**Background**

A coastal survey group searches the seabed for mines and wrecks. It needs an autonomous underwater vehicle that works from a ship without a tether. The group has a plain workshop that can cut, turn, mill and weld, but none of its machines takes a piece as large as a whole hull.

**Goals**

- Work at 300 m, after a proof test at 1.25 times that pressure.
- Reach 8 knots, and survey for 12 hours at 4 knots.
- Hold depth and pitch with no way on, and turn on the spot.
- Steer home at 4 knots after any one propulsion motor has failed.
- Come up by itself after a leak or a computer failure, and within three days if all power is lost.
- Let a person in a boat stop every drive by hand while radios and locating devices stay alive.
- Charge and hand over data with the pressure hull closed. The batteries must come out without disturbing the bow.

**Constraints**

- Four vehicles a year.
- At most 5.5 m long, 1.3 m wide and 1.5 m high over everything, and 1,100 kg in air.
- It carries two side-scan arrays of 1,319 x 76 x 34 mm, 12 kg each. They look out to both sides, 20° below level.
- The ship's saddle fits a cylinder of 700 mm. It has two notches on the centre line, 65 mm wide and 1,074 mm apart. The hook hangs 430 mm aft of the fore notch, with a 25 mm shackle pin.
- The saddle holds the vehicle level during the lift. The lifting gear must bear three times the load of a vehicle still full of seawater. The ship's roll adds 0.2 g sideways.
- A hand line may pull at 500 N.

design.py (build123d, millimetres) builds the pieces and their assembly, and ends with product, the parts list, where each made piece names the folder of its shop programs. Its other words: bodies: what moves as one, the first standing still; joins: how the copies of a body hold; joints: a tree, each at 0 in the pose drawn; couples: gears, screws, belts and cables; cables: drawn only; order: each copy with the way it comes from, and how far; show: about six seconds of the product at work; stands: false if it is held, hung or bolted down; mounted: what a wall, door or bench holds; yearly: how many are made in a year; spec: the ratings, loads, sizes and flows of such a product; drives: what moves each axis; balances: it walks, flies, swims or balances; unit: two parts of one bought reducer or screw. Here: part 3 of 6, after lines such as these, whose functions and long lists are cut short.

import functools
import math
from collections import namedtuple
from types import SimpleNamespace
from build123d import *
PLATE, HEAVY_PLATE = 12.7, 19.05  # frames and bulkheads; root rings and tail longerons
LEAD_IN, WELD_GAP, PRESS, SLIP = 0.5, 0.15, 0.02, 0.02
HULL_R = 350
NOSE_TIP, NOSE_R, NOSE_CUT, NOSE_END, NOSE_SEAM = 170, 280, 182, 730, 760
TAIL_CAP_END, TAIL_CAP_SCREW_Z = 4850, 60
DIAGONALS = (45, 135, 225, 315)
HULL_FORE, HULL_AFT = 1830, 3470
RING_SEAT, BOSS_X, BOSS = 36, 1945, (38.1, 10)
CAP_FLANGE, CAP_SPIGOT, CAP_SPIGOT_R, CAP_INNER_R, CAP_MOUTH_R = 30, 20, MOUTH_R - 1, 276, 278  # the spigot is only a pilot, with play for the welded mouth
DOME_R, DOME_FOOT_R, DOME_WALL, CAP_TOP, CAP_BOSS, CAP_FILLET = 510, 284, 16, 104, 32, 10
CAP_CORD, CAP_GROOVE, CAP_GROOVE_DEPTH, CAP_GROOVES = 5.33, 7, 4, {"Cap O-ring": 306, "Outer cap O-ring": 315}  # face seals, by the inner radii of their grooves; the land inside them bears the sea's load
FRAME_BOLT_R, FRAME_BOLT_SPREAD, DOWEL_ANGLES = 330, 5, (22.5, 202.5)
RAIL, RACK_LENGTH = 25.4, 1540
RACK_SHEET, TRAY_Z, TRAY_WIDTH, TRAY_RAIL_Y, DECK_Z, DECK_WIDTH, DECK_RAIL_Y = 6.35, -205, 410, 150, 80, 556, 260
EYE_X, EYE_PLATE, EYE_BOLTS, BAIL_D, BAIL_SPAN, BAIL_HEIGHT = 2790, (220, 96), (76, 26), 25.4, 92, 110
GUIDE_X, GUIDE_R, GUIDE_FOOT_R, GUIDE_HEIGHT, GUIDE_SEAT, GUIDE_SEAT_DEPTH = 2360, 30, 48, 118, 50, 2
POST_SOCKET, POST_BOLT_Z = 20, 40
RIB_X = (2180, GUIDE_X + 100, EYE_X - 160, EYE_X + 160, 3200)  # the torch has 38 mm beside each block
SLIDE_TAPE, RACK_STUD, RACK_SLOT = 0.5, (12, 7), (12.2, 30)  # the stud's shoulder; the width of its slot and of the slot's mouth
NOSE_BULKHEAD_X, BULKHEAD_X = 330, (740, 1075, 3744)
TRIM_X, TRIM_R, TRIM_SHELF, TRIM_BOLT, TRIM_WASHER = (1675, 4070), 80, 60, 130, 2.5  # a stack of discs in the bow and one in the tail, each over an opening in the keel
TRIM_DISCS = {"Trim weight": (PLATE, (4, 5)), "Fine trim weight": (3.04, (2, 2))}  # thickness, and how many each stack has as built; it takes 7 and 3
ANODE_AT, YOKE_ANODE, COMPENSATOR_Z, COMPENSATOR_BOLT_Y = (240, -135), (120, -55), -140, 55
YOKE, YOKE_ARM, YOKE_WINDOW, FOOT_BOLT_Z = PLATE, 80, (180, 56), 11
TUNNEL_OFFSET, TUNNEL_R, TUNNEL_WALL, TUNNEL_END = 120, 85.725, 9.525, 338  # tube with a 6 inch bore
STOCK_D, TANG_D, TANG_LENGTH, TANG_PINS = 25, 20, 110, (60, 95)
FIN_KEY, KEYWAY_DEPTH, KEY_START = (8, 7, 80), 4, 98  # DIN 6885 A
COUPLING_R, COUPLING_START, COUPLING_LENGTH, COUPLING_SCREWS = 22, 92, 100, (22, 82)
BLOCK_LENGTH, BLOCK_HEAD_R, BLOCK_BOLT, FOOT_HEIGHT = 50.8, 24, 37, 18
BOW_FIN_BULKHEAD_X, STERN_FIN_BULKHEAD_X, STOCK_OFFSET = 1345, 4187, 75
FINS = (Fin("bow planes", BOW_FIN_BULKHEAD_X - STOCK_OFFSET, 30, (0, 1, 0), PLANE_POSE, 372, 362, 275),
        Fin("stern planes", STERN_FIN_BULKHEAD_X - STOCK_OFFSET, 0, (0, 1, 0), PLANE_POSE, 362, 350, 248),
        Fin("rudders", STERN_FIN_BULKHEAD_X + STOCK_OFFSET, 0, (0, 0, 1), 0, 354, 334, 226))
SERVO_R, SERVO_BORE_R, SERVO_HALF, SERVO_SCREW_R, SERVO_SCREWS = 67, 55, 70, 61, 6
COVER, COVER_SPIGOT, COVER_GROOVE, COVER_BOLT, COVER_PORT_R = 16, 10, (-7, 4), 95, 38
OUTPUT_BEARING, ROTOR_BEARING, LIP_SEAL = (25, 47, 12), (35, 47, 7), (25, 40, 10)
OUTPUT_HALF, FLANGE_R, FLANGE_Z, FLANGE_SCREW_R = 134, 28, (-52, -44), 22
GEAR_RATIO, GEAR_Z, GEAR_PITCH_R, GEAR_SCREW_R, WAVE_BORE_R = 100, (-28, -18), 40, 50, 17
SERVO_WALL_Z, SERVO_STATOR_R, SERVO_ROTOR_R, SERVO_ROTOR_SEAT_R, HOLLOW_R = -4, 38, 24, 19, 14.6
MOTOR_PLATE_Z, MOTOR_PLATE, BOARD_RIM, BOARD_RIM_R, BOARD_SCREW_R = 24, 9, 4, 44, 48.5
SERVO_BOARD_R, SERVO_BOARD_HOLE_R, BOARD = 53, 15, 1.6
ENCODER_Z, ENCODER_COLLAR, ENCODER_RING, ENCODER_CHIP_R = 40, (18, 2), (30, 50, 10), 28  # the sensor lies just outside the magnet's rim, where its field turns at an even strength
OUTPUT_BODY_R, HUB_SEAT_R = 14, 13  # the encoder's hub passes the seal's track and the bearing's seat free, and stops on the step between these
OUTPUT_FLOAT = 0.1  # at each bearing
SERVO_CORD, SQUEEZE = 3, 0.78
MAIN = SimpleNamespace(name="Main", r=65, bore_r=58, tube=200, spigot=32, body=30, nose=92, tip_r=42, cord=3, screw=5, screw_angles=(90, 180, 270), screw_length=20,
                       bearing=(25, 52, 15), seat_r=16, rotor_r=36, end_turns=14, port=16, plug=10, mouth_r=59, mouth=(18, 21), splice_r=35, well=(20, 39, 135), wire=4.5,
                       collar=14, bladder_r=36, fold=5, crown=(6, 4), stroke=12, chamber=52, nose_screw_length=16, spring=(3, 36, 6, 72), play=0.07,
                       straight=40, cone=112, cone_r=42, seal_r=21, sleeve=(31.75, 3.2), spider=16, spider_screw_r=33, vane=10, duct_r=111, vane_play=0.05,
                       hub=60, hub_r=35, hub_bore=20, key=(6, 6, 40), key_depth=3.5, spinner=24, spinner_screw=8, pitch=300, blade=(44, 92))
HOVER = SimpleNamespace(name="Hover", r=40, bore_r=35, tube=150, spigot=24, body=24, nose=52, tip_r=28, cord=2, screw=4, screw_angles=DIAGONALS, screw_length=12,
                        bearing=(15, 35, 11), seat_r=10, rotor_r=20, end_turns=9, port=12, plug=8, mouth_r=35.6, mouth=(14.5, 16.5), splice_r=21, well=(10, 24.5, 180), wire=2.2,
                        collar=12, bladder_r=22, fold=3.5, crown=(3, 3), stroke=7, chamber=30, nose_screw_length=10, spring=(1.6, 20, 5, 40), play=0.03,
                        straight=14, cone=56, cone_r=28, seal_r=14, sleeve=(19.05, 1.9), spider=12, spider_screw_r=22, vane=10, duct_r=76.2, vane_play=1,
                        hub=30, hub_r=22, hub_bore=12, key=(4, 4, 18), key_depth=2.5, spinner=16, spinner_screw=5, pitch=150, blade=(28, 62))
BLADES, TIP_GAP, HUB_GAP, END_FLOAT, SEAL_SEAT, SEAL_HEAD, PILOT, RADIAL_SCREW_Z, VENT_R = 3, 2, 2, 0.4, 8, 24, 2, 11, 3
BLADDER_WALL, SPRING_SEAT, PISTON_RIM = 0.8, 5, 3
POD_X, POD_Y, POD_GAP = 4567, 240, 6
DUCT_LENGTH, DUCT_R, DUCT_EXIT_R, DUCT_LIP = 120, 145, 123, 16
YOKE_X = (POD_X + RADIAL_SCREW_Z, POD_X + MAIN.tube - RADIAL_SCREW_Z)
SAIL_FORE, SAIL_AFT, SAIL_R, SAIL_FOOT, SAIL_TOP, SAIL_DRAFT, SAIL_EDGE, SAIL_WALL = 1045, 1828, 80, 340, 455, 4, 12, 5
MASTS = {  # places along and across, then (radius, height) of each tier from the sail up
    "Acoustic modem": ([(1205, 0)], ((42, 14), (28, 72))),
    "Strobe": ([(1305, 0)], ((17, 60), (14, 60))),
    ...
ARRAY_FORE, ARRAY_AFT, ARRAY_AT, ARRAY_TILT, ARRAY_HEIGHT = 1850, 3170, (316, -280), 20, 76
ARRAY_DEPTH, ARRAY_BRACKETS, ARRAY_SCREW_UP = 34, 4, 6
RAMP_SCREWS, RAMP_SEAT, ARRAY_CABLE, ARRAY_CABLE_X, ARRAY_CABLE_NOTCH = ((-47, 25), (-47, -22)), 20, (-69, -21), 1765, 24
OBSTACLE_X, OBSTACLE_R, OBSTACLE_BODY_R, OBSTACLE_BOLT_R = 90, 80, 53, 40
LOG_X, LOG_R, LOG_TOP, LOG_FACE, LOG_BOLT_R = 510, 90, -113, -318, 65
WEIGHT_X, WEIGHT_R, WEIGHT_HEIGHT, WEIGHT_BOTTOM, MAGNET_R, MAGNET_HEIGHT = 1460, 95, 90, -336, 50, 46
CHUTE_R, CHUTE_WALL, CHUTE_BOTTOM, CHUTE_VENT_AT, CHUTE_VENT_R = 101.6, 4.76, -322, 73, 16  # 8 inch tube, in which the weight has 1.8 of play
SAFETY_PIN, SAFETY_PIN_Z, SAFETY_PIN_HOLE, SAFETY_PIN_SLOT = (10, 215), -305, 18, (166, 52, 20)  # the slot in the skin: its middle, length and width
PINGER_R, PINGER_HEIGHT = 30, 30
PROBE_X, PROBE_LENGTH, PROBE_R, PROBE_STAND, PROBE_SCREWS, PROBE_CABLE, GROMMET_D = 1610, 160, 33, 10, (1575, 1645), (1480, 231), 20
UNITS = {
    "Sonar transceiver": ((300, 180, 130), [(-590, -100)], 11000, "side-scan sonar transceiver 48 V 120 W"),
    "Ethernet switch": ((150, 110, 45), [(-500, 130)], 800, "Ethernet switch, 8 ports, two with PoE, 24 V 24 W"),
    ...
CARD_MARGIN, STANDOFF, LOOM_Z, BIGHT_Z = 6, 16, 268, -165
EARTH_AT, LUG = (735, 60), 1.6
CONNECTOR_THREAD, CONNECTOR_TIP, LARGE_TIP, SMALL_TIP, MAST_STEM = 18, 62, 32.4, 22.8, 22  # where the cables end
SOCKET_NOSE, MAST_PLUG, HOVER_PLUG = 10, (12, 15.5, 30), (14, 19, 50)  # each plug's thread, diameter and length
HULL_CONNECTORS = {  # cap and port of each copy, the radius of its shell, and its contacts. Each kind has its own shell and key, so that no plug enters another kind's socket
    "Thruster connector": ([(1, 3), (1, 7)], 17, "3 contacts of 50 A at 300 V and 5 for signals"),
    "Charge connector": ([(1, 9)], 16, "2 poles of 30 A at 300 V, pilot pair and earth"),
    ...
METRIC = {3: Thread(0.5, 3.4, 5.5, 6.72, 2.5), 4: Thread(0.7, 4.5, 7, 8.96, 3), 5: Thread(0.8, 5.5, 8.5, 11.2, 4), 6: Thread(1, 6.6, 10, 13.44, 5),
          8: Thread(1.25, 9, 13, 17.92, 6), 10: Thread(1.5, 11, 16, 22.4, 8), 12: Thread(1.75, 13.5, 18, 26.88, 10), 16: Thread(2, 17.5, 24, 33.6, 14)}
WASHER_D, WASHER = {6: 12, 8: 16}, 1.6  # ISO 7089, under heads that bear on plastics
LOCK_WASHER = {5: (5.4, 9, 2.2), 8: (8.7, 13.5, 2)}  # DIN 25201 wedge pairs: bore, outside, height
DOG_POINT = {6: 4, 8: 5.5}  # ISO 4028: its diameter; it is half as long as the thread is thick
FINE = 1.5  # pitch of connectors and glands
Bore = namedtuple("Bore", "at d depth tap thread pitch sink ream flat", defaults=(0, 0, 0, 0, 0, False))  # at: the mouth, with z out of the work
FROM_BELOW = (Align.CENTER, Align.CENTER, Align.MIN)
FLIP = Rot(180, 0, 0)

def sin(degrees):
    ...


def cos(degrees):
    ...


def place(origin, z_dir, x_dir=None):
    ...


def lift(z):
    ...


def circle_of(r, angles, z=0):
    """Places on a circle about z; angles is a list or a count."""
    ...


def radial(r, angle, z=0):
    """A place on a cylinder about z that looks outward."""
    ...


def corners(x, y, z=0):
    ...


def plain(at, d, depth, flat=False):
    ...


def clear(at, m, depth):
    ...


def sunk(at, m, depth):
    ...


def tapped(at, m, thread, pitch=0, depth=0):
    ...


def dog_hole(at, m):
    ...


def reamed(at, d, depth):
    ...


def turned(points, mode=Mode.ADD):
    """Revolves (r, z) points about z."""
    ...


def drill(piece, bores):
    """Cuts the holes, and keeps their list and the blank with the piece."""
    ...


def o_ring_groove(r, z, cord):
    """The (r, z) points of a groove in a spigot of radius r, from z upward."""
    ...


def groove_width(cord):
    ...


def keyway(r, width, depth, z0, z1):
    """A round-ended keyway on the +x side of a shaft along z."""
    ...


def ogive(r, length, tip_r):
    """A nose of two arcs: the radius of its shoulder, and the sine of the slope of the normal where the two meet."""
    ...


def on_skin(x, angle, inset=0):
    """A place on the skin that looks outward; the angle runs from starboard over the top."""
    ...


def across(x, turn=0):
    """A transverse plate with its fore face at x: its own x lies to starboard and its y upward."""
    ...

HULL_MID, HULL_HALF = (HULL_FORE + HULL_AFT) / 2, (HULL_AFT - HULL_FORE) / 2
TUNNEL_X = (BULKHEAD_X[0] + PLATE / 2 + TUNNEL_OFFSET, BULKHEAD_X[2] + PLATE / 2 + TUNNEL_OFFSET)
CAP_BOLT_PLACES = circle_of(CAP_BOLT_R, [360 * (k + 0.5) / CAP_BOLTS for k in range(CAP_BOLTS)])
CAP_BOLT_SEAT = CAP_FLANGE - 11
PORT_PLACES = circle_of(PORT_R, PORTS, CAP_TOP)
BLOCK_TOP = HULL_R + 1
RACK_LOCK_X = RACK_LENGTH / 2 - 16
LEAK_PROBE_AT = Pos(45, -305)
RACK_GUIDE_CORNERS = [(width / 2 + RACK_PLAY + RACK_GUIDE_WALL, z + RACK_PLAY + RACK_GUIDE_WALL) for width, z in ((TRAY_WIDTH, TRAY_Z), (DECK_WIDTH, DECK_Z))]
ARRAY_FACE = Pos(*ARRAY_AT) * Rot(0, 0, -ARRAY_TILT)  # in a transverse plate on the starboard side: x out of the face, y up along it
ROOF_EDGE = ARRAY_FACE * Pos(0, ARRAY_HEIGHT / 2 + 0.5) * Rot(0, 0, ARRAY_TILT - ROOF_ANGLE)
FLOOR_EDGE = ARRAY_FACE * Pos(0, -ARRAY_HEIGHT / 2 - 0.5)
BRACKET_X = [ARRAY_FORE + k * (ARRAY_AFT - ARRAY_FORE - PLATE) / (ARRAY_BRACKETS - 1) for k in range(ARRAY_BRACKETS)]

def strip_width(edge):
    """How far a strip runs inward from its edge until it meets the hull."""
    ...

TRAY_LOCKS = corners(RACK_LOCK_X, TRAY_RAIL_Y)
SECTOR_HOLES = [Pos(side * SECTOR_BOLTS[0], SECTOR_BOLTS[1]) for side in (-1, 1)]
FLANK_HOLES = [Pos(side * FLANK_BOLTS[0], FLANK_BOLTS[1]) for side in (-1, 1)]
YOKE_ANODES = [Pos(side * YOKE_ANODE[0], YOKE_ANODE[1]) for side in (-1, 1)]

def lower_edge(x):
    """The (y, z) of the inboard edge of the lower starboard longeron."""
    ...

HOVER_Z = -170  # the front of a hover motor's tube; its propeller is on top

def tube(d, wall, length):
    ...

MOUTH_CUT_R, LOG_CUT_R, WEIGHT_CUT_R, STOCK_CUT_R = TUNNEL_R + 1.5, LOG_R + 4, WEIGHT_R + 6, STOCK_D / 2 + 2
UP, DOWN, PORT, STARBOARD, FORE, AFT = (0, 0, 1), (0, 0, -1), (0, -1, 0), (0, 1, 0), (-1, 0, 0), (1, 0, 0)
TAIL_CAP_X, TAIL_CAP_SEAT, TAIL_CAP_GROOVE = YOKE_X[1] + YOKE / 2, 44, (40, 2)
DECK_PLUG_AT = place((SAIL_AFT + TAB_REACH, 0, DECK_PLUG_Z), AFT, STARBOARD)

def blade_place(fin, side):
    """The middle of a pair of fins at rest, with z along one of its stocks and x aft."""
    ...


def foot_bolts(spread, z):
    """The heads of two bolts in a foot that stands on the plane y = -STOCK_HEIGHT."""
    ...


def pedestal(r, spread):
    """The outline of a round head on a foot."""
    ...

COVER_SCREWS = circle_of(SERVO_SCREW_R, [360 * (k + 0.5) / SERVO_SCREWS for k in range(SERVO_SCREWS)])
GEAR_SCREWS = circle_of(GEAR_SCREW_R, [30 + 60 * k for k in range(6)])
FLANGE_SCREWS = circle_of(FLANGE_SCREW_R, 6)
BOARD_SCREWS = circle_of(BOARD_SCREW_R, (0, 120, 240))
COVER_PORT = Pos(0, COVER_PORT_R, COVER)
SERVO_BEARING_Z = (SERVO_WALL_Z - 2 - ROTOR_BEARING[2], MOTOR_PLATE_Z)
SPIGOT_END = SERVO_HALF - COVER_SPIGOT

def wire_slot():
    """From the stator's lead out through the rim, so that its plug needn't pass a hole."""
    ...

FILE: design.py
def make_servo_cover():
    """Both ends of the servo: it carries an output bearing and a double lip seal, and is the servo's foot. Its joint face is z = 0."""
    spigot, seat, seal = SERVO_BORE_R - 0.03, (OUTPUT_BEARING[1] + SLIP) / 2, LIP_SEAL[1] / 2
    floor = OUTPUT_BEARING[2] + OUTPUT_FLOAT - COVER_SPIGOT
    with BuildPart() as cover:
        extrude(pedestal(SERVO_R, COVER_BOLT), amount=COVER)
        turned([(0, -COVER_SPIGOT), (spigot - LEAD_IN, -COVER_SPIGOT), (spigot, LEAD_IN - COVER_SPIGOT), *o_ring_groove(spigot, COVER_GROOVE[0], SERVO_CORD), (spigot, 0), (0, 0)])
        turned([(0, -COVER_SPIGOT), (seat + LEAD_IN, -COVER_SPIGOT), (seat, LEAD_IN - COVER_SPIGOT), (seat, floor), (seal, floor), (seal, floor + LIP_SEAL[2] + 1),
                (STOCK_CUT_R, floor + LIP_SEAL[2] + 1), (STOCK_CUT_R, COVER), (0, COVER)], Mode.SUBTRACT)
        drill(cover, [*(clear(p * lift(COVER), 5, COVER) for p in COVER_SCREWS), *(clear(p, 8, FOOT_HEIGHT) for p in foot_bolts(COVER_BOLT, COVER / 2)),
                      tapped(COVER_PORT, 12, 12, FINE, COVER + COVER_SPIGOT + 1)])
    return cover.part


def make_motor_plate():
    """It carries the rotor's second bearing, and the servo's board on its rim."""
    r, seat, top = SERVO_BORE_R - 0.03, (ROTOR_BEARING[1] + SLIP) / 2, MOTOR_PLATE + BOARD_RIM
    with BuildPart() as plate:
        turned([(seat + LEAD_IN, 0), (r - LEAD_IN, 0), (r, LEAD_IN), (r, top), (BOARD_RIM_R, top), (BOARD_RIM_R, MOTOR_PLATE), (seat - 3, MOTOR_PLATE),
                (seat - 3, ROTOR_BEARING[2] + END_FLOAT), (seat, ROTOR_BEARING[2] + END_FLOAT), (seat, LEAD_IN)])
        extrude(wire_slot(), amount=top, mode=Mode.SUBTRACT)
        drill(plate, [clear(p * lift(top), 4, top) for p in BOARD_SCREWS])
    return plate.part


def make_rotor_shaft():
    """Hollow, so that the output shaft passes through it."""
    wave, seat, rotor = WAVE_BORE_R - 0.02, ROTOR_BEARING[0] / 2 + 0.005, SERVO_ROTOR_SEAT_R - 0.02
    start, first, second = GEAR_Z[0] + 2, SERVO_BEARING_Z[0] + ROTOR_BEARING[2], SERVO_BEARING_Z[1]
    with BuildPart() as shaft:
        turned([(HOLLOW_R, start), (wave - LEAD_IN, start), (wave, start + LEAD_IN), (wave, GEAR_Z[1] - 1), (seat, GEAR_Z[1] - 1), (seat, first), (rotor + 0.5, first), (rotor + 0.5, 0),
                (rotor, 0), (rotor, second), (seat, second), (seat, second + ROTOR_BEARING[2] - LEAD_IN), (seat - LEAD_IN, second + ROTOR_BEARING[2]), (HOLLOW_R, second + ROTOR_BEARING[2])])
    return shaft.part


def make_output_shaft():
    """It runs right through the servo, and drives a fin at each end."""
    r, seat, end = STOCK_D / 2 - 0.01, STOCK_D / 2 + 0.005, SPIGOT_END + OUTPUT_BEARING[2]
    with BuildPart() as shaft:
        turned([(0, -OUTPUT_HALF), (r - 1, -OUTPUT_HALF), (r, 1 - OUTPUT_HALF), (r, -end), (seat, -end), (seat, -SPIGOT_END), (15, -SPIGOT_END), (15, FLANGE_Z[0]), (FLANGE_R, FLANGE_Z[0]),
                (FLANGE_R, FLANGE_Z[1]), (14.98, FLANGE_Z[1]), (14.98, FLANGE_Z[1] + 4), (OUTPUT_BODY_R, FLANGE_Z[1] + 4), (OUTPUT_BODY_R, ENCODER_Z),
                (HUB_SEAT_R, ENCODER_Z), (HUB_SEAT_R, SPIGOT_END - 2), (seat, SPIGOT_END - 1), (seat, end), (r, end), (r, OUTPUT_HALF - 1), (r - 1, OUTPUT_HALF), (0, OUTPUT_HALF)])
        keyway(STOCK_D / 2, FIN_KEY[0], KEYWAY_DEPTH, KEY_START, OUTPUT_HALF + FIN_KEY[0])
        keyway(STOCK_D / 2, FIN_KEY[0], KEYWAY_DEPTH, -OUTPUT_HALF - FIN_KEY[0], -KEY_START)
        drill(shaft, [*(clear(p * lift(FLANGE_Z[0]) * FLIP, 4, FLANGE_Z[1] - FLANGE_Z[0]) for p in FLANGE_SCREWS),
                      *(dog_hole(radial(STOCK_D / 2, 180, side * (COUPLING_START + COUPLING_SCREWS[0])), 8) for side in (-1, 1))])
    return shaft.part


def make_encoder_hub():
    """Pressed up to the output shaft's step: it is the shoulder for the second bearing. The encoder's brittle ring is glued on its collar after the pressing."""
    bore, seat, top, (collar, thick) = HUB_SEAT_R - PRESS, ENCODER_RING[0] / 2 - 0.05, SPIGOT_END - ENCODER_Z, ENCODER_COLLAR
    with BuildPart() as hub:
        turned([(bore + 0.3, 0), (collar, 0), (collar, thick), (seat, thick), (seat, top), (bore, top), (bore, 0.3)])
    return hub.part


def make_servo_board():
    with BuildPart() as board:
        with BuildSketch():
            Circle(SERVO_BOARD_R)
            Circle(SERVO_BOARD_HOLE_R, mode=Mode.SUBTRACT)
            with Locations(*BOARD_SCREWS):
                Circle(2.15, mode=Mode.SUBTRACT)
            add(wire_slot(), mode=Mode.SUBTRACT)
        extrude(amount=BOARD)
    return board.part

# ---------------------------------------------------------------- Thrusters

def levels(pod):
    """Heights along a thruster that several of its pieces share."""
    width, cone_end = pod.bearing[2], pod.tube + pod.cone
    hub = cone_end + pod.spider + HUB_GAP
    return SimpleNamespace(front_bearing=pod.spigot - width, aft_bearing=pod.tube - pod.spigot, cone_end=cone_end, seal=cone_end - PILOT - SEAL_SEAT, hub=hub,
                           key=hub + (pod.hub - pod.key[2]) / 2 - 1, hub_end=hub + pod.hub, groove=pod.spigot - 3 - groove_width(pod.cord),
                           bladder=-pod.body - pod.collar, piston=-pod.body - pod.collar - pod.crown[0], spring=-pod.body - pod.collar - pod.chamber)


def tube_screws(pod):
    return [radial(pod.r - 0.3, a, z) for z in (RADIAL_SCREW_Z, pod.tube - RADIAL_SCREW_Z) for a in pod.screw_angles]


def foot_holes(pod, z):
    """The foot bolts come from the +x side, through the tube into a spigot."""
    return [place((pod.r, y, z), (1, 0, 0), UP) for y in (-FOOT_BOLT_Z, FOOT_BOLT_Z)] if pod is MAIN else []


def spigot_holes(pod, z):
    wall = pod.r - pod.mouth_r
    return [*(tapped(radial(pod.mouth_r, a, z), pod.screw, pod.screw_length - wall + 2) for a in pod.screw_angles), *(tapped(p * lift(-wall), 8, 21.5) for p in foot_holes(pod, z))]


def spigot_step(pod, face, way):
    """The (r, z) points, from a joint face inward, of the part of a spigot that fills the tube's wider mouth."""
    step = pod.mouth[0] - 1
    return [(pod.mouth_r - pod.play, face), (pod.mouth_r - pod.play, face + way * step), (pod.bore_r - pod.play, face + way * (step + 1))]


def nose_screws(pod, r=0):
    return [radial(r or pod.r - 0.9, a, -pod.body - pod.collar / 2) for a in DIAGONALS]


def connector_seat(pod):
    return radial(pod.r - 2, 0, -pod.body / 2)


def plug_seat(pod):
    """The oil plug is sunk in the cone's outboard side."""
    return radial((pod.r + pod.cone_r) / 2 - 0.9 * pod.plug, 180, pod.tube + (pod.straight + pod.cone) / 2 - pod.plug / 2)


def spider_screws(pod):
    return circle_of(pod.spider_screw_r, 4, levels(pod).cone_end + pod.spider)


def motor_tube(pod):
    """Each mouth is wider than the O-ring, which passes the screw holes free and is squeezed by a ramp beyond them."""
    mouth = [(pod.bore_r, pod.mouth[1]), (pod.mouth_r, pod.mouth[0]), (pod.mouth_r, 1), (pod.mouth_r + LEAD_IN, 0), (pod.r, 0)]
    with BuildPart() as case:
        turned([*mouth, *((r, pod.tube - z) for r, z in reversed(mouth))])
        wall = pod.r - pod.bore_r
        drill(case, [*(sunk(p, pod.screw, wall) for p in tube_screws(pod)), *(clear(p, 8, wall + 3) for z in (RADIAL_SCREW_Z, pod.tube - RADIAL_SCREW_Z) for p in foot_holes(pod, z))])
    return case.part


def front_body(pod):
    """It carries the front bearing and the connector. The stator's wires come down a well into the chamber behind the bladder, and are plugged to the connector's tails there."""
    at, spigot, seat, (well, well_r, well_angle) = levels(pod), pod.bore_r - pod.play, (pod.bearing[1] + SLIP) / 2, pod.well
    with BuildPart() as body:
        turned([(pod.splice_r, at.bladder), (spigot - LEAD_IN, at.bladder), (spigot, at.bladder + LEAD_IN), (spigot, -pod.body), (pod.r, -pod.body),
                (pod.r, 0), *spigot_step(pod, 0, 1), *o_ring_groove(spigot, at.groove, pod.cord), (spigot, pod.spigot - LEAD_IN), (spigot - LEAD_IN, pod.spigot),
                (seat + LEAD_IN, pod.spigot), (seat, pod.spigot - LEAD_IN), (seat, at.front_bearing), (pod.seal_r, at.front_bearing), (pod.seal_r, 0), (pod.splice_r, 0)])
        drill(body, [*spigot_holes(pod, RADIAL_SCREW_Z), *(tapped(p, 4, pod.nose_screw_length - pod.r + pod.bore_r + 3) for p in nose_screws(pod, pod.bore_r)),
                     plain(connector_seat(pod) * lift(2), 1.5 * pod.port + 2, 2, flat=True), tapped(connector_seat(pod), pod.port, 11, FINE, pod.r - pod.splice_r + 1),
                     plain(circle_of(well_r, [well_angle], pod.spigot)[0], well, pod.spigot + 0.7 * pod.body)])
    return body.part


def nose_cap(pod):
    """Open to the sea at its tip: the spring keeps the oil behind the bladder above sea pressure."""
    shoulder, lean = ogive(pod.r, pod.nose, pod.tip_r)
    base, centre, vent, flange = -pod.body, pod.tip_r - pod.body - pod.nose, VENT_R, pod.bladder_r + 6
    face, floor, seat = levels(pod).bladder, levels(pod).spring, pod.spring[1] / 2 + 0.3
    with BuildPart() as cap:
        turned([(vent, centre - math.sqrt(pod.tip_r**2 - vent**2)), (pod.tip_r * math.sqrt(1 - lean**2), centre - pod.tip_r * lean, -pod.tip_r), (pod.r, base, -shoulder),
                (pod.bore_r + LEAD_IN, base), (pod.bore_r, base - LEAD_IN), (pod.bore_r, face), (flange, face), (flange, face - 1.6), (pod.bladder_r, face - 1.6),
                (pod.bladder_r, floor + SPRING_SEAT), (seat, floor + SPRING_SEAT), (seat, floor), (vent, floor)])
        drill(cap, [sunk(p, 4, pod.r - pod.bore_r) for p in nose_screws(pod)])
    return cap.part


def bladder_piston(pod):
    """A cup over the spring, with its crown at z = 0. Its skirt carries the bladder's fold, and its rim guides it and stops it at the end of the stroke."""
    r, rim, bore = pod.bladder_r - pod.fold, pod.bladder_r - 0.3, pod.spring[1] / 2 + 0.5
    end = pod.crown[0] + pod.stroke + SPRING_SEAT - pod.chamber
    with BuildPart() as piston:
        turned([(0, -pod.crown[1]), (bore, -pod.crown[1]), (bore, end + LEAD_IN), (bore + LEAD_IN, end), (rim, end), (rim, end + PISTON_RIM), (r, end + PISTON_RIM), (r, -2), (r - 2, 0, -2), (0, 0)])
    return piston.part


def spring_length(pod):
    return pod.chamber - sum(pod.crown)


def fold_depth(pod):
    """How far the bladder runs along the bore at mid-stroke; at the end of the stroke some of it still lies on the skirt."""
    return pod.crown[0] + pod.stroke / 2 + pod.fold / 2


def bladder_spring(pod):
    return ring(pod.spring[1] / 2 - pod.spring[0], pod.spring[1] / 2, 0, spring_length(pod))


def tail_cone(pod):
    """It carries the pair of bearings behind the rotor, and the face seal."""
    at, spigot, seat = levels(pod), pod.bore_r - pod.play, (pod.bearing[1] + SLIP) / 2
    floor = at.aft_bearing + 2 * pod.bearing[2] + END_FLOAT
    with BuildPart() as cone:
        turned([(seat + LEAD_IN, at.aft_bearing), (spigot - LEAD_IN, at.aft_bearing), (spigot, at.aft_bearing + LEAD_IN), *o_ring_groove(spigot, at.aft_bearing + 3, pod.cord),
                *reversed(spigot_step(pod, pod.tube, -1)), (pod.r, pod.tube), (pod.r, pod.tube + pod.straight), (pod.cone_r, at.cone_end), (pod.seal_r + 2 + LEAD_IN, at.cone_end), (pod.seal_r + 2, at.cone_end - LEAD_IN), (pod.seal_r + 2, at.seal),
                (pod.seal_r, at.seal), (pod.seal_r, floor), (seat, floor), (seat, at.aft_bearing + LEAD_IN)])
        sunk_by = pod.r - plug_seat(pod).position.dot(plug_seat(pod).z_axis.direction)
        drill(cone, [*spigot_holes(pod, pod.tube - RADIAL_SCREW_Z), *(tapped(p * lift(-pod.spider), pod.screw, 11) for p in spider_screws(pod)),
                     plain(plug_seat(pod) * lift(sunk_by), 2 * pod.plug - 2, sunk_by, flat=True), tapped(plug_seat(pod), pod.plug, 10, 1, pod.r - sunk_by - pod.seal_r + 3)])
    return cone.part


def thruster_shaft(pod):
    at, seat, hub = levels(pod), pod.bearing[0] / 2 + 0.005, pod.hub_bore / 2 - 0.01
    start, rotor, end = at.front_bearing + 1, pod.spigot + pod.end_turns, at.hub_end - 1
    with BuildPart() as shaft:
        turned([(0, start), (seat - 1, start), (seat, start + 1), (seat, pod.spigot), (pod.seat_r + 0.5, pod.spigot), (pod.seat_r + 0.5, rotor), (pod.seat_r - 0.02, rotor), (pod.seat_r - 0.02, at.aft_bearing),
                (seat, at.aft_bearing), (seat, at.aft_bearing + 2 * pod.bearing[2]), (seat - 0.02, at.aft_bearing + 2 * pod.bearing[2]), (seat - 0.02, at.hub - 0.3), (seat - 0.32, at.hub),
                (hub, at.hub), (hub, end - LEAD_IN), (hub - LEAD_IN, end), (0, end)])
        keyway(pod.hub_bore / 2, pod.key[0], pod.key_depth, at.key, at.key + pod.key[2])
        drill(shaft, [tapped(lift(end), pod.spinner_screw, 2.5 * pod.spinner_screw)])
    return shaft.part


def seal_sleeve(pod):
    """It stands on the aft bearings, and holds the seal's head against its spring."""
    return tube(*pod.sleeve, levels(pod).seal - SEAL_HEAD - levels(pod).aft_bearing - 2 * pod.bearing[2])


SEAT_SLOT_R, SEAT_SLOT, SEAT_SLOT_MOUTH = 72, DOG_POINT[6] + 0.1, 9  # where it ends, its width, and its lead-in


def spider(pod):
    """Four vanes that carry the duct, or that hold a hover motor in its tunnel, where two have slots that settle on their screws; its pilot keeps the seal's seat in."""
    z = levels(pod).cone_end
    with BuildPart() as vanes:
        with BuildSketch(Plane.XY.offset(z)) as shape:
            Circle(pod.cone_r)
            for angle in DIAGONALS[:2]:
                Rectangle(2 * pod.duct_r + 2, pod.vane, rotation=angle)
            fillet([v for v in shape.vertices() if abs(math.hypot(v.X, v.Y) - pod.cone_r) < 0.01 and abs(v.Y) > 1], 8)
            Circle(pod.duct_r - pod.vane_play, mode=Mode.INTERSECT)
        extrude(amount=pod.spider)
        with Locations((0, 0, z - PILOT)):
            Cylinder(pod.seal_r + 1.97, PILOT, align=FROM_BELOW)
        with Locations((0, 0, z)):
            Cylinder(pod.bearing[0] / 2 + 2, 3 * pod.spider, mode=Mode.SUBTRACT)
        tips = [radial(pod.duct_r - pod.vane_play, a, z + pod.spider / 2) for a in DIAGONALS]
        if pod is MAIN:
            holes = [tapped(p, pod.screw, 16) for p in tips]
        else:
            with BuildSketch(Plane.XY.offset(z)):
                with PolarLocations(pod.duct_r, 2, DIAGONALS[0]):
                    SlotCenterToCenter(2 * (pod.duct_r - SEAT_SLOT_R), SEAT_SLOT)
            extrude(amount=(pod.spider + DOG_POINT[6]) / 2, mode=Mode.SUBTRACT)
            holes = [*(dog_hole(p, 6) for p in tips[1::2]), *(Bore(p * FLIP, 3, 4, sink=SEAT_SLOT_MOUTH) for p in circle_of(SEAT_SLOT_R + 2, DIAGONALS[::2], z))]
        drill(vanes, [*(sunk(p, pod.screw, pod.spider) for p in spider_screws(pod)), *holes])
    return vanes.part


def blade_rows(pod):
    """A blade's sections from root to tip: radius, width as seen along the shaft, rise over that width, thickness along the shaft."""
    rows = []
    for share in (0, 1 / 3, 2 / 3, 1):
        r = 0.6 * pod.hub_r + share * (pod.duct_r - 0.6 * pod.hub_r)
        width = pod.blade[0] + share * (pod.blade[1] - pod.blade[0])
        rows.append((r, width, min(width * pod.pitch / (2 * math.pi * r), 0.8 * pod.hub), pod.hub_r * (0.4 - 0.27 * share)))
    return rows


def blade(pod):
    """The sections are symmetric, so that it pulls both ways."""
    with BuildPart() as vane:
        for r, width, rise, thickness in blade_rows(pod):
            with BuildSketch(Plane.YZ.offset(r)):
                with BuildLine():
                    Spline([(width / 2 * cos(a), pod.hub / 2 + rise / 2 * cos(a) + thickness / 2 * sin(a)) for a in range(90, 450, 15)], periodic=True)
                make_face()
        loft()
        Cylinder(pod.duct_r - TIP_GAP, pod.hub, align=FROM_BELOW, rotation=(0, 0, 180), mode=Mode.INTERSECT)
    return vane.part


def hub_keyway(pod):
    return pod.hub_bore / 2 + pod.key[1] - pod.key_depth + 0.3


def propeller_casting(pod, hand):
    with BuildPart() as casting:
        Cylinder(pod.hub_r, pod.hub, align=FROM_BELOW, rotation=(0, 0, 60))
        with PolarLocations(0, BLADES):
            add(blade(pod))
        if hand < 0:
            mirror(about=Plane.XZ, mode=Mode.REPLACE)
    return casting.part


def propeller(pod, hand):
    """hand: 1 for a right-handed screw, which drives ahead when it turns clockwise as seen from astern."""
    with BuildPart() as screw:
        add(propeller_casting(pod, hand))
        Box(hub_keyway(pod), pod.key[0] + 0.04, pod.hub, align=(Align.MIN, Align.CENTER, Align.MIN), mode=Mode.SUBTRACT)
        drill(screw, [reamed(lift(pod.hub), pod.hub_bore, pod.hub + 1)])
    return screw.part


def spinner_seat(pod):
    return pod.spinner - pod.spinner_screw - LOCK_WASHER[pod.spinner_screw][2] - 1


def spinner(pod):
    bore, head = METRIC[pod.spinner_screw].clear / 2, METRIC[pod.spinner_screw].head / 2 + 1
    with BuildPart() as cone:
        turned([(bore, 0), (pod.hub_r, 0), (pod.hub_r, 3), (head + 3, pod.spinner, -1.5 * pod.hub_r), (head, pod.spinner), (head, spinner_seat(pod)), (bore, spinner_seat(pod))])
    return cone.part


DUCT_Z = levels(MAIN).cone_end - DUCT_LIP
DUCT_SCREWS = [radial(DUCT_R - 0.3, a, levels(MAIN).cone_end + MAIN.spider / 2) for a in DIAGONALS]


def make_duct():
    """An accelerating nozzle with a round lip."""
    bore, end = MAIN.duct_r, DUCT_Z + DUCT_LENGTH
    with BuildPart() as duct:
        turned([(bore + DUCT_LIP, DUCT_Z), (DUCT_R - DUCT_LIP, DUCT_Z), (DUCT_R, DUCT_Z + DUCT_LIP, -DUCT_LIP), (DUCT_R, DUCT_Z + 2 * DUCT_LIP), (DUCT_EXIT_R, end, -400),
                (DUCT_EXIT_R - 6, end), (bore, end - 40), (bore, DUCT_Z + DUCT_LIP), (bore + DUCT_LIP, DUCT_Z, -DUCT_LIP)])
        drill(duct, [sunk(p, MAIN.screw, DUCT_R - bore) for p in DUCT_SCREWS])
    return duct.part


def make_main_tube():
    return motor_tube(MAIN)


def make_main_body():
    return front_body(MAIN)


def make_main_nose():
    return nose_cap(MAIN)


def make_main_piston():
    return bladder_piston(MAIN)


def make_main_spring():
    return bladder_spring(MAIN)


def make_main_cone():
    return tail_cone(MAIN)


def make_main_shaft():
    return thruster_shaft(MAIN)


def make_main_sleeve():
    return seal_sleeve(MAIN)


def make_main_spider():
    return spider(MAIN)


def make_main_spinner():
    return spinner(MAIN)


def make_hover_tube():
    return motor_tube(HOVER)


def make_hover_body():
    return front_body(HOVER)


def make_hover_nose():
    return nose_cap(HOVER)


def make_hover_piston():
    return bladder_piston(HOVER)


def make_hover_spring():
    return bladder_spring(HOVER)


def make_hover_cone():
    return tail_cone(HOVER)


def make_hover_shaft():
    return thruster_shaft(HOVER)


def make_hover_sleeve():
    return seal_sleeve(HOVER)


def make_hover_spider():
    return spider(HOVER)


def make_hover_spinner():
    return spinner(HOVER)


def make_port_propeller():
    return propeller(MAIN, -1)


def make_starboard_propeller():
    return propeller(MAIN, 1)


def make_hover_propeller():
    return propeller(HOVER, 1)


# ---------------------------------------------------------------- Bought parts

def ring(inner, outer, z0, z1):
    with BuildPart() as part:
        turned([(inner, z0), (outer, z0), (outer, z1), (inner, z1)])
    return part.part


def cut_socket(key, top, depth):
    with BuildSketch(Plane.XY.offset(top)) as socket:
        RegularPolygon(key / 2, 6, major_radius=False)
    extrude(socket.sketch, amount=-depth, mode=Mode.SUBTRACT)


def cap_screw(m, length):
    with BuildPart() as screw:
        turned([(0, -length), (m / 2, -length), (m / 2, 0), (METRIC[m].head / 2, 0), (METRIC[m].head / 2, m), (0, m)])
        cut_socket(METRIC[m].key, m, 0.55 * m)
    return screw.part


def hexagon_bolt(m, length, flats, head):
    with BuildPart() as bolt:
        Cylinder(m / 2, length, align=(Align.CENTER, Align.CENTER, Align.MAX))
        with BuildSketch():
            RegularPolygon(flats / 2, 6, major_radius=False)
        extrude(amount=head)
    return bolt.part


def countersunk_screw(m, length):
    with BuildPart() as screw:
        turned([(0, -length), (m / 2, -length), (m / 2, (m - METRIC[m].sunk) / 2), (METRIC[m].sunk / 2, 0), (0, 0)])
        cut_socket({4: 2.5, 5: 3, 6: 4, 16: 10}[m], 0, 0.4 * m)
    return screw.part


def set_screw(m, length):
    with BuildPart() as screw:
        turned([(0, -length), (m / 3, -length), (m / 2, m / 6 - length), (m / 2, 0), (0, 0)])
        cut_socket(m / 2, 0, 0.4 * length)
    return screw.part


def dog_screw(m, length):
    with BuildPart() as screw:
        turned([(0, -length), (DOG_POINT[m] / 2, -length), (DOG_POINT[m] / 2, m / 2 - length), (m / 2, m / 2 - length), (m / 2, 0), (0, 0)])
        cut_socket(m / 2, 0, 0.3 * length)
    return screw.part


def shoulder_screw(m, length, shoulder, head):
    """Its shoulder stands on z = 0."""
    top = shoulder[1] + head[1]
    with BuildPart() as screw:
        turned([(0, -length), (m / 2, -length), (m / 2, 0), (shoulder[0] / 2, 0), (shoulder[0] / 2, shoulder[1]), (head[0] / 2, shoulder[1]), (head[0] / 2, top - 1), (head[0] / 2 - 1, top), (0, top)])
        cut_socket({6: 4, 10: 6}[m], top, 3)
    return screw.part


def make_slide_tape():
    with BuildPart() as tape:
        Box(RACK_LENGTH, RAIL, SLIDE_TAPE, align=FROM_BELOW)
        with GridLocations(2 * RACK_LOCK_X, 0, 2, 1):
            Hole(RACK_STUD[0] / 2 + 1)
    return tape.part


def washer(m):
    return ring(m / 2 + 0.2, WASHER_D[m] / 2, 0, WASHER)


def lock_washer(m):
    bore, outside, height = LOCK_WASHER[m]
    return ring(bore / 2, outside / 2, 0, height)


def dowel(d, length):
    with BuildPart() as pin:
        Cylinder(d / 2, length, align=FROM_BELOW)
        chamfer(pin.edges().filter_by(GeomType.CIRCLE), 0.6)
    return pin.part


def thin_nut(m, flats, height):
    with BuildPart() as nut:
        with BuildSketch():
            RegularPolygon(flats / 2, 6, major_radius=False)
            Circle(m / 2, mode=Mode.SUBTRACT)
        extrude(amount=height)
    return nut.part


def lock_nut(m, flats, height):
    """Its nylon ring lies in a collar above the hexagon."""
    with BuildPart() as nut:
        add(thin_nut(m, flats, 0.75 * height))
        turned([(m / 2, 0.75 * height), (0.47 * flats, 0.75 * height), (0.4 * flats, height), (m / 2, height)])
    return nut.part


def parallel_key(width, height, length):
    """It lies along z from 0, on the floor of its keyway at x = 0."""
    with BuildPart() as key:
        with BuildSketch(Plane.YZ):
            with Locations((0, length / 2)):
                SlotOverall(length, width, rotation=90)
        extrude(amount=height)
    return key.part


def o_ring(bore, cord):
    with BuildPart() as seal:
        Torus((bore + cord) / 2, cord / 2)
    return seal.part


def bearing_ring(size, outer):
    bore, outside, width = size
    between = (bore + 0.32 * (outside - bore)) / 2
    return ring(between + 0.2, outside / 2, 0, width) if outer else ring(bore / 2, between, 0, width)


def fitting(m, thread, flats, tiers, bore=0, nose=0):
    """A connector, gland, plug or valve: a thread below z = 0, then a hexagon and round tiers (radius, height). nose: the thread of a socket at its inner end."""
    with BuildPart() as part:
        Cylinder(m / 2, thread, align=(Align.CENTER, Align.CENTER, Align.MAX))
        if nose:
            Cylinder(nose / 2, thread + SOCKET_NOSE, align=(Align.CENTER, Align.CENTER, Align.MAX))
        with BuildSketch():
            RegularPolygon(flats / 2, 6, major_radius=False)
        z = 0.4 * m
        extrude(amount=z)
        for r, height in tiers:
            with Locations((0, 0, z)):
                Cylinder(r, height, align=FROM_BELOW)
            z += height
        if bore:
            Hole(bore / 2)
    return part.part


def hull_connector(name):
    return fitting(20, CONNECTOR_THREAD, 27, ((HULL_CONNECTORS[name][1], 54),))


def blind_sleeve(outside, length, m, depth):
    """A thread insert, or a plug with its locking sleeve; its mouth is z = 0."""
    with BuildPart() as part:
        turned([(m / 2, 0), (outside / 2, 0), (outside / 2, -length), (0, -length), (0, -depth), (m / 2, -depth)])
    return part.part


def cable_plug(m, d, length):
    return blind_sleeve(d, length, m, SOCKET_NOSE + 2)


def make_release_link():
    with BuildPart() as link:
        turned([(0, -40), (5, -40), (5, 0), (10, 0), (10, 8), (0, 8)])
        cut_socket(8, 8, 5)
    return link.part


def make_safety_pin():
    """Its shoulder is z = 0, and a sprung ball stands out near its tip."""
    (d, length), stem, ring_r = SAFETY_PIN, 100, 16
    with BuildPart() as pin:
        turned([(0, -length), (d / 2 - 1, -length), (d / 2, 2 - length), (d / 2, 0), (d / 2 + 2, 0), (d / 2 + 2, stem), (0, stem)])
        with Locations((0, 0, stem + ring_r - 5)):
            Torus(ring_r, 2, rotation=(0, 90, 0))
        with Locations((d / 2 - 1.3, 0, -2 * CHUTE_R - 2)):
            Sphere(2)
    return pin.part


def oil_plug(m):
    with BuildPart() as plug:
        turned([(0, -8), (m / 2, -8), (m / 2, 0), (m / 2 + 2, 0), (m / 2 + 2, 3), (0, 3)])
        cut_socket(m / 2, 3, 5)
    return plug.part


def mast(tiers):
    """A potted antenna or transducer on an M16 stem, which ends in a socket that passes the nut."""
    nose, end = MAST_PLUG[0] / 2, -MAST_STEM - SOCKET_NOSE
    points, z = [(0, end), (nose, end), (nose, -MAST_STEM), (8, -MAST_STEM), (8, 0)], 0
    for r, height in tiers:
        points += [(r, z), (r, z + height)]
        z += height
    with BuildPart() as part:
        turned([*points[:-1], (r, z - 4), (r - 4, z, -4), (0, z)])
    return part.part


def boxed_unit(size, feet, m):
    """A cased unit with tapped feet, a lid and a socket strip on top."""
    with BuildPart() as unit:
        Box(size[0], size[1], size[2] - 8, align=FROM_BELOW)
        fillet(unit.edges().filter_by(Axis.Z), 6)
        with Locations((0, 0, size[2] - 8)):
            Box(size[0] - 12, size[1] - 12, 3, align=FROM_BELOW)
            Box(0.7 * size[0], 24, 8, align=FROM_BELOW)
        with Locations(*feet):
            Cylinder(m / 2, 2.5 * m, align=FROM_BELOW, mode=Mode.SUBTRACT)
    return unit.part


def make_stator(outer, inner, z0, z1, end_turns):
    with BuildPart() as stator:
        turned([(inner + 2, z0), (outer - 3, z0), (outer - 3, z0 + end_turns), (outer, z0 + end_turns), (outer, z1 - end_turns), (outer - 3, z1 - end_turns), (outer - 3, z1),
                (inner + 2, z1), (inner + 2, z1 - end_turns), (inner, z1 - end_turns), (inner, z0 + end_turns), (inner + 2, z0 + end_turns)])
    return stator.part


def make_circular_spline():
    with BuildPart() as spline:
        add(ring(GEAR_PITCH_R + 0.3, SERVO_BORE_R - 0.01, *GEAR_Z))
        with Locations(*GEAR_SCREWS):
            Hole(METRIC[4].clear / 2)
    return spline.part


def make_flexspline():
    base = FLANGE_Z[1]
    with BuildPart() as cup:
        turned([(15, base), (FLANGE_R, base), (FLANGE_R, base + 2), (GEAR_PITCH_R, base + 2), (GEAR_PITCH_R, GEAR_Z[1] - 0.5), (GEAR_PITCH_R - 0.8, GEAR_Z[1] - 0.5),
                (GEAR_PITCH_R - 0.8, base + 3), (FLANGE_R, base + 3), (FLANGE_R, base + 8), (15, base + 8)])
        with Locations(*FLANGE_SCREWS):
            Hole(2)
    return cup.part


def make_bladder(pod):
    """A rolling diaphragm at mid-stroke, folded between the bore and the piston's skirt; its flange is squeezed between the nose cap and the front body."""
    base, crown, wall = levels(pod).bladder, levels(pod).piston, BLADDER_WALL
    bore, skirt, fold, r = pod.bladder_r, pod.bladder_r - pod.fold, base - fold_depth(pod), pod.fold / 2
    with BuildPart() as cup:
        turned([(0, crown), (skirt, crown), (skirt, fold), (bore - r, fold - r, -r), (bore, fold, -r), (bore, base - 2), (bore + 6, base - 2), (bore + 6, base), (bore - wall, base),
                (bore - wall, fold), (bore - r, fold - r + wall, r - wall), (skirt + wall, fold, r - wall), (skirt + wall, crown + wall), (0, crown + wall)])
    return cup.part


def bladder_height(pod):
    return round(2 * fold_depth(pod) - pod.crown[0] + math.pi * pod.fold / 2)


def make_sonar_array():
    """Its face is z = 0, and its length runs along x."""
    with BuildPart() as array:
        Box(ARRAY_AFT - ARRAY_FORE - 1, ARRAY_HEIGHT, ARRAY_DEPTH, align=(Align.CENTER, Align.CENTER, Align.MAX))
        with Locations(*ARRAY_SCREWS):
            CounterBoreHole(METRIC[6].clear / 2, 5.5, ARRAY_DEPTH - 18)
    return array.part


ARRAY_SCREWS = [Pos(x + PLATE / 2 - (ARRAY_FORE + ARRAY_AFT) / 2, ARRAY_SCREW_UP) for x in BRACKET_X]
OBSTACLE_BACK = NOSE_BULKHEAD_X - PLATE / 2


def make_obstacle_sonar():
    """Its back is z = 0, and its head stands ahead of the nose."""
    neck, length = OBSTACLE_BACK - NOSE_CUT + 1.5, OBSTACLE_BACK - OBSTACLE_X
    with BuildPart() as sonar:
        turned([(0, 0), (OBSTACLE_BODY_R, 0), (OBSTACLE_BODY_R, neck), (OBSTACLE_R, neck), (OBSTACLE_R, length - 24), (OBSTACLE_R - 20, length - 4, -20), (0, length)])
        with Locations(*circle_of(OBSTACLE_BOLT_R, 4)):
            Cylinder(3, 15, align=FROM_BELOW, mode=Mode.SUBTRACT)
    return sonar.part


def make_velocity_log():
    """It hangs from z = 0; four slanted transducers look down."""
    face = LOG_FACE - LOG_TOP
    with BuildPart() as log:
        turned([(0, face), (30, face), (LOG_R, face + 22), (LOG_R, face + 80), (LOG_R - 10, face + 80), (LOG_R - 10, 0), (0, 0)])
        with Locations(*(Rot(0, 0, a) * place((58, 0, face + 12), (sin(20), 0, -cos(20))) for a in DIAGONALS)):
            Cylinder(26, 3, align=FROM_BELOW)
        with Locations(*circle_of(LOG_BOLT_R, DIAGONALS)):
            Hole(4, 20)
    return log.part


def make_probe():
    """A conductivity, temperature and sound velocity probe on its own foot, which stands on the skin at z = 0; y runs forward."""
    centre = PROBE_STAND + PROBE_R
    with BuildPart() as probe:
        with Locations((0, 0, centre)):
            Cylinder(PROBE_R, PROBE_LENGTH, rotation=(90, 0, 0))
        fillet(probe.edges().filter_by(GeomType.CIRCLE), 14)
        Box(20, PROBE_SCREWS[1] - PROBE_SCREWS[0] + 24, centre, align=FROM_BELOW)
        with Locations(Pos(0, -6, centre) * Rot(0, 105, 0)):
            Cylinder(20, PROBE_R + 26, align=FROM_BELOW)
        with Locations(*(Pos(0, x - PROBE_X, centre + PROBE_R + 20) for x in PROBE_SCREWS)):
            CounterBoreHole(METRIC[6].clear / 2, 5.5, centre + PROBE_R + 20 - 30)
    return probe.part


def make_pinger():
    with BuildPart() as pinger:
        turned([(METRIC[6].clear / 2, 0), (PINGER_R, 0), (PINGER_R, PINGER_HEIGHT - 5), (PINGER_R - 5, PINGER_HEIGHT), (METRIC[6].clear / 2, PINGER_HEIGHT)])
    return pinger.part


def make_release_magnet():
    with BuildPart() as magnet:
        Cylinder(MAGNET_R, MAGNET_HEIGHT, align=(Align.CENTER, Align.CENTER, Align.MAX))
        Hole(5, 22)
    return magnet.part


def flanged_can(r, length, spread):
    """An oil compensator or a junction box, on a flange with two bolts."""
    with BuildPart() as can:
        with BuildSketch():
            Circle(r)
            SlotCenterToCenter(2 * spread, 24)
            with GridLocations(2 * spread, 0, 2, 1):
                Circle(METRIC[6].clear / 2, mode=Mode.SUBTRACT)
        extrude(amount=8)
        Cylinder(r, length, align=FROM_BELOW)
        fillet(can.edges().group_by(Axis.Z)[-1], 5)
    return can.part


def make_anode():
    with BuildPart() as anode:
        turned([(METRIC[12].clear / 2, 0), (24, 0), (24, 21), (20, 25), (10, 25), (10, 13), (METRIC[12].clear / 2, 13)])
    return anode.part


def grommet(d, wall, bore):
    """It is pushed into a hole of diameter d in a wall whose top is z = 0."""
    hole, lip, bore = d / 2, d / 2 + 3, bore / 2
    with BuildPart() as part:
        turned([(bore, 2), (lip - 1, 2), (lip, 0), (hole, 0), (hole, -wall), (hole + 1, -wall), (hole - 1, -wall - 4), (bore, -wall - 4)])
    return part.part


def make_earth_lug():
    with BuildPart() as lug:
        Cylinder(5, LUG, align=FROM_BELOW)
        Box(20, 6, LUG, align=(Align.MAX, Align.CENTER, Align.MIN))
        Hole(2.65)
    return lug.part


def make_leak_probe():
    with BuildPart() as probe:
        with Locations((0, -6)):
            Box(20, 30, 8, align=FROM_BELOW)
        Hole(METRIC[4].clear / 2)
    return probe.part


# ---------------------------------------------------------------- Where each copy stands

def each(*lists):
    """Every product of places from the lists, the first varying slowest."""
    return functools.reduce(lambda places, more: [a * b for a in places for b in more], lists)


def looking_fore(x):
    return place((x, 0, 0), FORE, PORT)


CAPS = [looking_fore(HULL_FORE), across(HULL_AFT, 90)]
CAP_PORTS = [each([cap], PORT_PLACES) for cap in CAPS]
TRAY, DECK = Pos(HULL_MID, 0, TRAY_Z), Pos(HULL_MID, 0, DECK_Z)
EYE = Pos(EYE_X, 0, BLOCK_TOP)
POSTS = [Pos(x, 0, HULL_R - GUIDE_SEAT_DEPTH) for x in (GUIDE_X, HULL_AFT - RING_SEAT)]
BULKHEADS = [across(x - PLATE / 2, turn) for x, turn in zip(BULKHEAD_X, (0, 0, 90))]
FORE_YOKE = looking_fore(YOKE_X[0] - YOKE / 2)
ANODES = [Pos(HULL_FORE + RING_SEAT, 0, HULL_R - GUIDE_SEAT_DEPTH), *each(BULKHEADS[:2], [Pos(*ANODE_AT) * FLIP]), BULKHEADS[2] * Pos(*ANODE_AT, PLATE),
          *each([FORE_YOKE], YOKE_ANODES)]
LEAK_PROBES = [across(RIB_X[0] - PLATE / 2) * LEAK_PROBE_AT * Rot(0, 180, 0), across(RIB_X[-1] + PLATE / 2) * LEAK_PROBE_AT]
FLANKS = [across((ARRAY_FORE + ARRAY_AFT) / 2), looking_fore((ARRAY_FORE + ARRAY_AFT) / 2)]
ARRAYS = each(FLANKS, [ARRAY_FACE * place((0, 0, 0), (1, 0, 0), DOWN)])
RAMPS = [across(ARRAY_AFT), looking_fore(ARRAY_FORE)]
RAMP_SEATS = [ramp * Pos(hand * p.X, p.Y, RAMP_SEAT) for ramp in RAMPS for hand in (1, -1) for p in ((ARRAY_FACE * Pos(*p)).position for p in RAMP_SCREWS)]
TAIL_CAP_SEATS = [across(TAIL_CAP_X) * Pos(0, side * TAIL_CAP_SCREW_Z, TAIL_CAP_SEAT) for side in (-1, 1)]
# With this foam and these trim weights it floats level and half a per cent light
FOAM = {"Foam block": [*(across(x + PLATE / 2) for x in (BULKHEAD_X[1], BOW_FIN_BULKHEAD_X)), *(looking_fore(BULKHEAD_X[2] - PLATE / 2) * Rot(0, 0, a) for a in range(0, 360, 90))],
        "Stern foam": [looking_fore(STERN_FIN_BULKHEAD_X - PLATE / 2), *(across(STERN_FIN_BULKHEAD_X + PLATE / 2, a) for a in (90, 270))],
        "Flank foam": [across(x + PLATE / 2, a) for x in BULKHEAD_X[:2] for a in (90, 270)]}
SECTORS = [p for places in FOAM.values() for p in places]
FOAM_HOLES = [p * hole for name, places in FOAM.items() for p in places for hole in (FLANK_HOLES if name == "Flank foam" else SECTOR_HOLES)]
TRIM_SHELVES = [Pos(x, 0, lower_edge(x)[1] - PLATE / 2) for x in TRIM_X]
TRIM_STACKS = [[(name, thickness) for name, (thickness, counts) in TRIM_DISCS.items() for _ in range(counts[k])] for k in (0, 1)]
TRIM_ENDS = [shelf * FLIP * lift(sum(thickness for _, thickness in stack)) for shelf, stack in zip(TRIM_SHELVES, TRIM_STACKS)]
CABLE_WINDOWS = {"Bulkhead-1": (BULKHEAD_X[0], (225,)), "Bulkhead-2": (BULKHEAD_X[1], (225, 315)), "Bow fin bulkhead-1": (BOW_FIN_BULKHEAD_X, (225, 315)),
                 "Tail bulkhead-1": (BULKHEAD_X[2], DIAGONALS), "Stern fin bulkhead-1": (STERN_FIN_BULKHEAD_X, (135, 225, 315))}
COMPENSATORS = [looking_fore(x - PLATE / 2) for x in (BOW_FIN_BULKHEAD_X, STERN_FIN_BULKHEAD_X)]
JUNCTION = across(BOW_FIN_BULKHEAD_X + PLATE / 2)
GRILLES = each([Pos(x, 0, 0) for x in TUNNEL_X], [lift(TUNNEL_END), FLIP * lift(TUNNEL_END)])
SERVOS = [place((fin.x, 0, fin.z), fin.axis, PORT if fin.axis[2] else DOWN) for fin in FINS]
SERVO_ENDS = each(SERVOS, [Pos(), Rot(0, 180, 0)])
COVERS = each(SERVO_ENDS, [lift(SERVO_HALF)])
SHAFTS = [blade_place(fin, 1) * Rot(0, 0, fin.pose - 90) for fin in FINS]  # the keys lie square to the fins' chords

SHAFT_ENDS = each(SHAFTS, [Pos(), FLIP])
FIN_PLACES = [blade_place(fin, 1) * Rot(0, 0, fin.pose) * end * lift(fin.root) for fin in FINS for end in (Pos(), FLIP)]
BLOCKS = [end * lift(FINS[k // 2].block) for k, end in enumerate(SERVO_ENDS)]
STOCKS = ("Fin stock", "Stern plane stock", "Rudder stock")
PODS = {"Main": [place((POD_X, side * POD_Y, 0), AFT, (0, -side, 0)) for side in (-1, 1)], "Hover": [Pos(x, 0, HOVER_Z) * Rot(0, 0, 90) for x in TUNNEL_X]}
MAST_PLACES = {name: [Pos(*p, SAIL_TOP) for p in places] for name, (places, _) in MASTS.items()}
MAST_SOCKETS = [*(p * lift(-MAST_STEM) for places in MAST_PLACES.values() for p in places), DECK_PLUG_AT * lift(-CONNECTOR_THREAD)]
UNIT_PLACES = {name: [DECK * Pos(*p) for p in places] for name, (_, places, *_) in UNITS.items()}
CARD_Z = STANDOFF - RACK_SHEET


def trim_places(name):
    return [shelf * FLIP * lift(sum(thickness for _, thickness in stack[:k])) for shelf, stack in zip(TRIM_SHELVES, TRIM_STACKS) for k, (kind, _) in enumerate(stack) if kind == name]


def pod_places(pod):
    at, pods = levels(pod), PODS[pod.name]
    seat = lift(at.hub_end + spinner_seat(pod))
    bearings = [lift(z) for z in (at.front_bearing, at.aft_bearing, at.aft_bearing + pod.bearing[2])]
    inside = {**{part: [Pos()] for part in ("tube", "body", "nose", "cone", "shaft", "spider", "stator", "rotor", "bladder", "seal seat", "seal head")},
              "piston": [lift(at.piston)], "spring": [lift(at.spring)], "spinner": [lift(at.hub_end)], "bearing inner": bearings, "bearing outer": bearings,
              "O-ring": [lift(z + groove_width(pod.cord) / 2) for z in (at.groove, at.aft_bearing + 3)], "key": [Pos(pod.hub_bore / 2 - pod.key_depth, 0, at.key)],
              "tube screw": tube_screws(pod), "nose screw": nose_screws(pod), "spider screw": spider_screws(pod), "sleeve": [lift(at.aft_bearing + 2 * pod.bearing[2])],
              "lock washer": [seat], "spinner screw": [seat * lift(LOCK_WASHER[pod.spinner_screw][2])], "connector": [connector_seat(pod)], "oil plug": [plug_seat(pod)]}
    return {f"{pod.name} {part}": each(pods, places) for part, places in inside.items()}


AT = {
    "Hull shell": [Pos(HULL_MID, 0, 0)],
    "End ring": [CAPS[0], across(HULL_AFT)],
    "Hull rib": [across(x - PLATE / 2) for x in RIB_X],
    "Rack rail": [rack * Pos(0, side * y, -RACK_SHEET) for rack, y in ((TRAY * lift(-SLIDE_TAPE), TRAY_RAIL_Y), (DECK, DECK_RAIL_Y)) for side in (-1, 1)],
    "Rack guide": [Pos(HULL_MID, side * y, z) * turn for y, z in RACK_GUIDE_CORNERS for side, turn in ((-1, Rot(0, 180, 0)), (1, FLIP))],
    "Slide tape": [TRAY * Pos(0, side * TRAY_RAIL_Y, -RACK_SHEET - SLIDE_TAPE) for side in (-1, 1)],
    "Rack stud": each([TRAY], TRAY_LOCKS[:2], [lift(-RACK_SHEET - SLIDE_TAPE)]),
    "Flank boss": [on_skin(BOSS_X, 180)],
    "Lifting block": [EYE],
    "Guide block": [Pos(GUIDE_X, 0, BLOCK_TOP)],
    "Sonar bracket": [*(across(x) for x in BRACKET_X), *(looking_fore(x + PLATE) for x in BRACKET_X)],
    "Sonar roof": each(FLANKS, [ROOF_EDGE * place((-strip_width(ROOF_EDGE) / 2, 0, 0), (0, 1, 0), UP)]),
    "Sonar floor": each(FLANKS, [FLOOR_EDGE * place((-strip_width(FLOOR_EDGE) / 2, 0, 0), (0, -1, 0), UP)]),
    "End cap": CAPS,
    **{name: each(CAPS, [lift(CAP_GROOVE_DEPTH / 2)]) for name in CAP_GROOVES},
    "Cap insert": each(CAPS, CAP_BOLT_PLACES, [lift(-0.3)]),
    "Cap bolt": each(CAPS, CAP_BOLT_PLACES, [lift(CAP_BOLT_SEAT)]),
    "Frame dowel": each(CAPS, circle_of(FRAME_BOLT_R, DOWEL_ANGLES, CAP_FLANGE - 14)),
    **{name: [CAP_PORTS[end][k] for end, k in ports] for name, (ports, *_) in HULL_CONNECTORS.items()},
    "Antenna connector": CAP_PORTS[0][2:3],
    "Depth sensor": CAP_PORTS[1][1:2],
    "Depth switch": CAP_PORTS[1][4:5],
    "Vacuum port": [CAPS[0] * lift(CAP_TOP)],
    "Relief valve": [CAPS[1] * lift(CAP_TOP)],
    "Eye plate": [EYE],
    "Lifting bail": [EYE * lift(2)],
    "Eye bolt": each([EYE], corners(*EYE_BOLTS, HEAVY_PLATE)),
    "Guide post": POSTS,
    "Guide bolt": each(POSTS, [lift(POST_BOLT_Z)]),
    "Anode": ANODES,
    "Anode bolt": each(ANODES, [lift(13)]),
    "Leak probe": LEAK_PROBES,
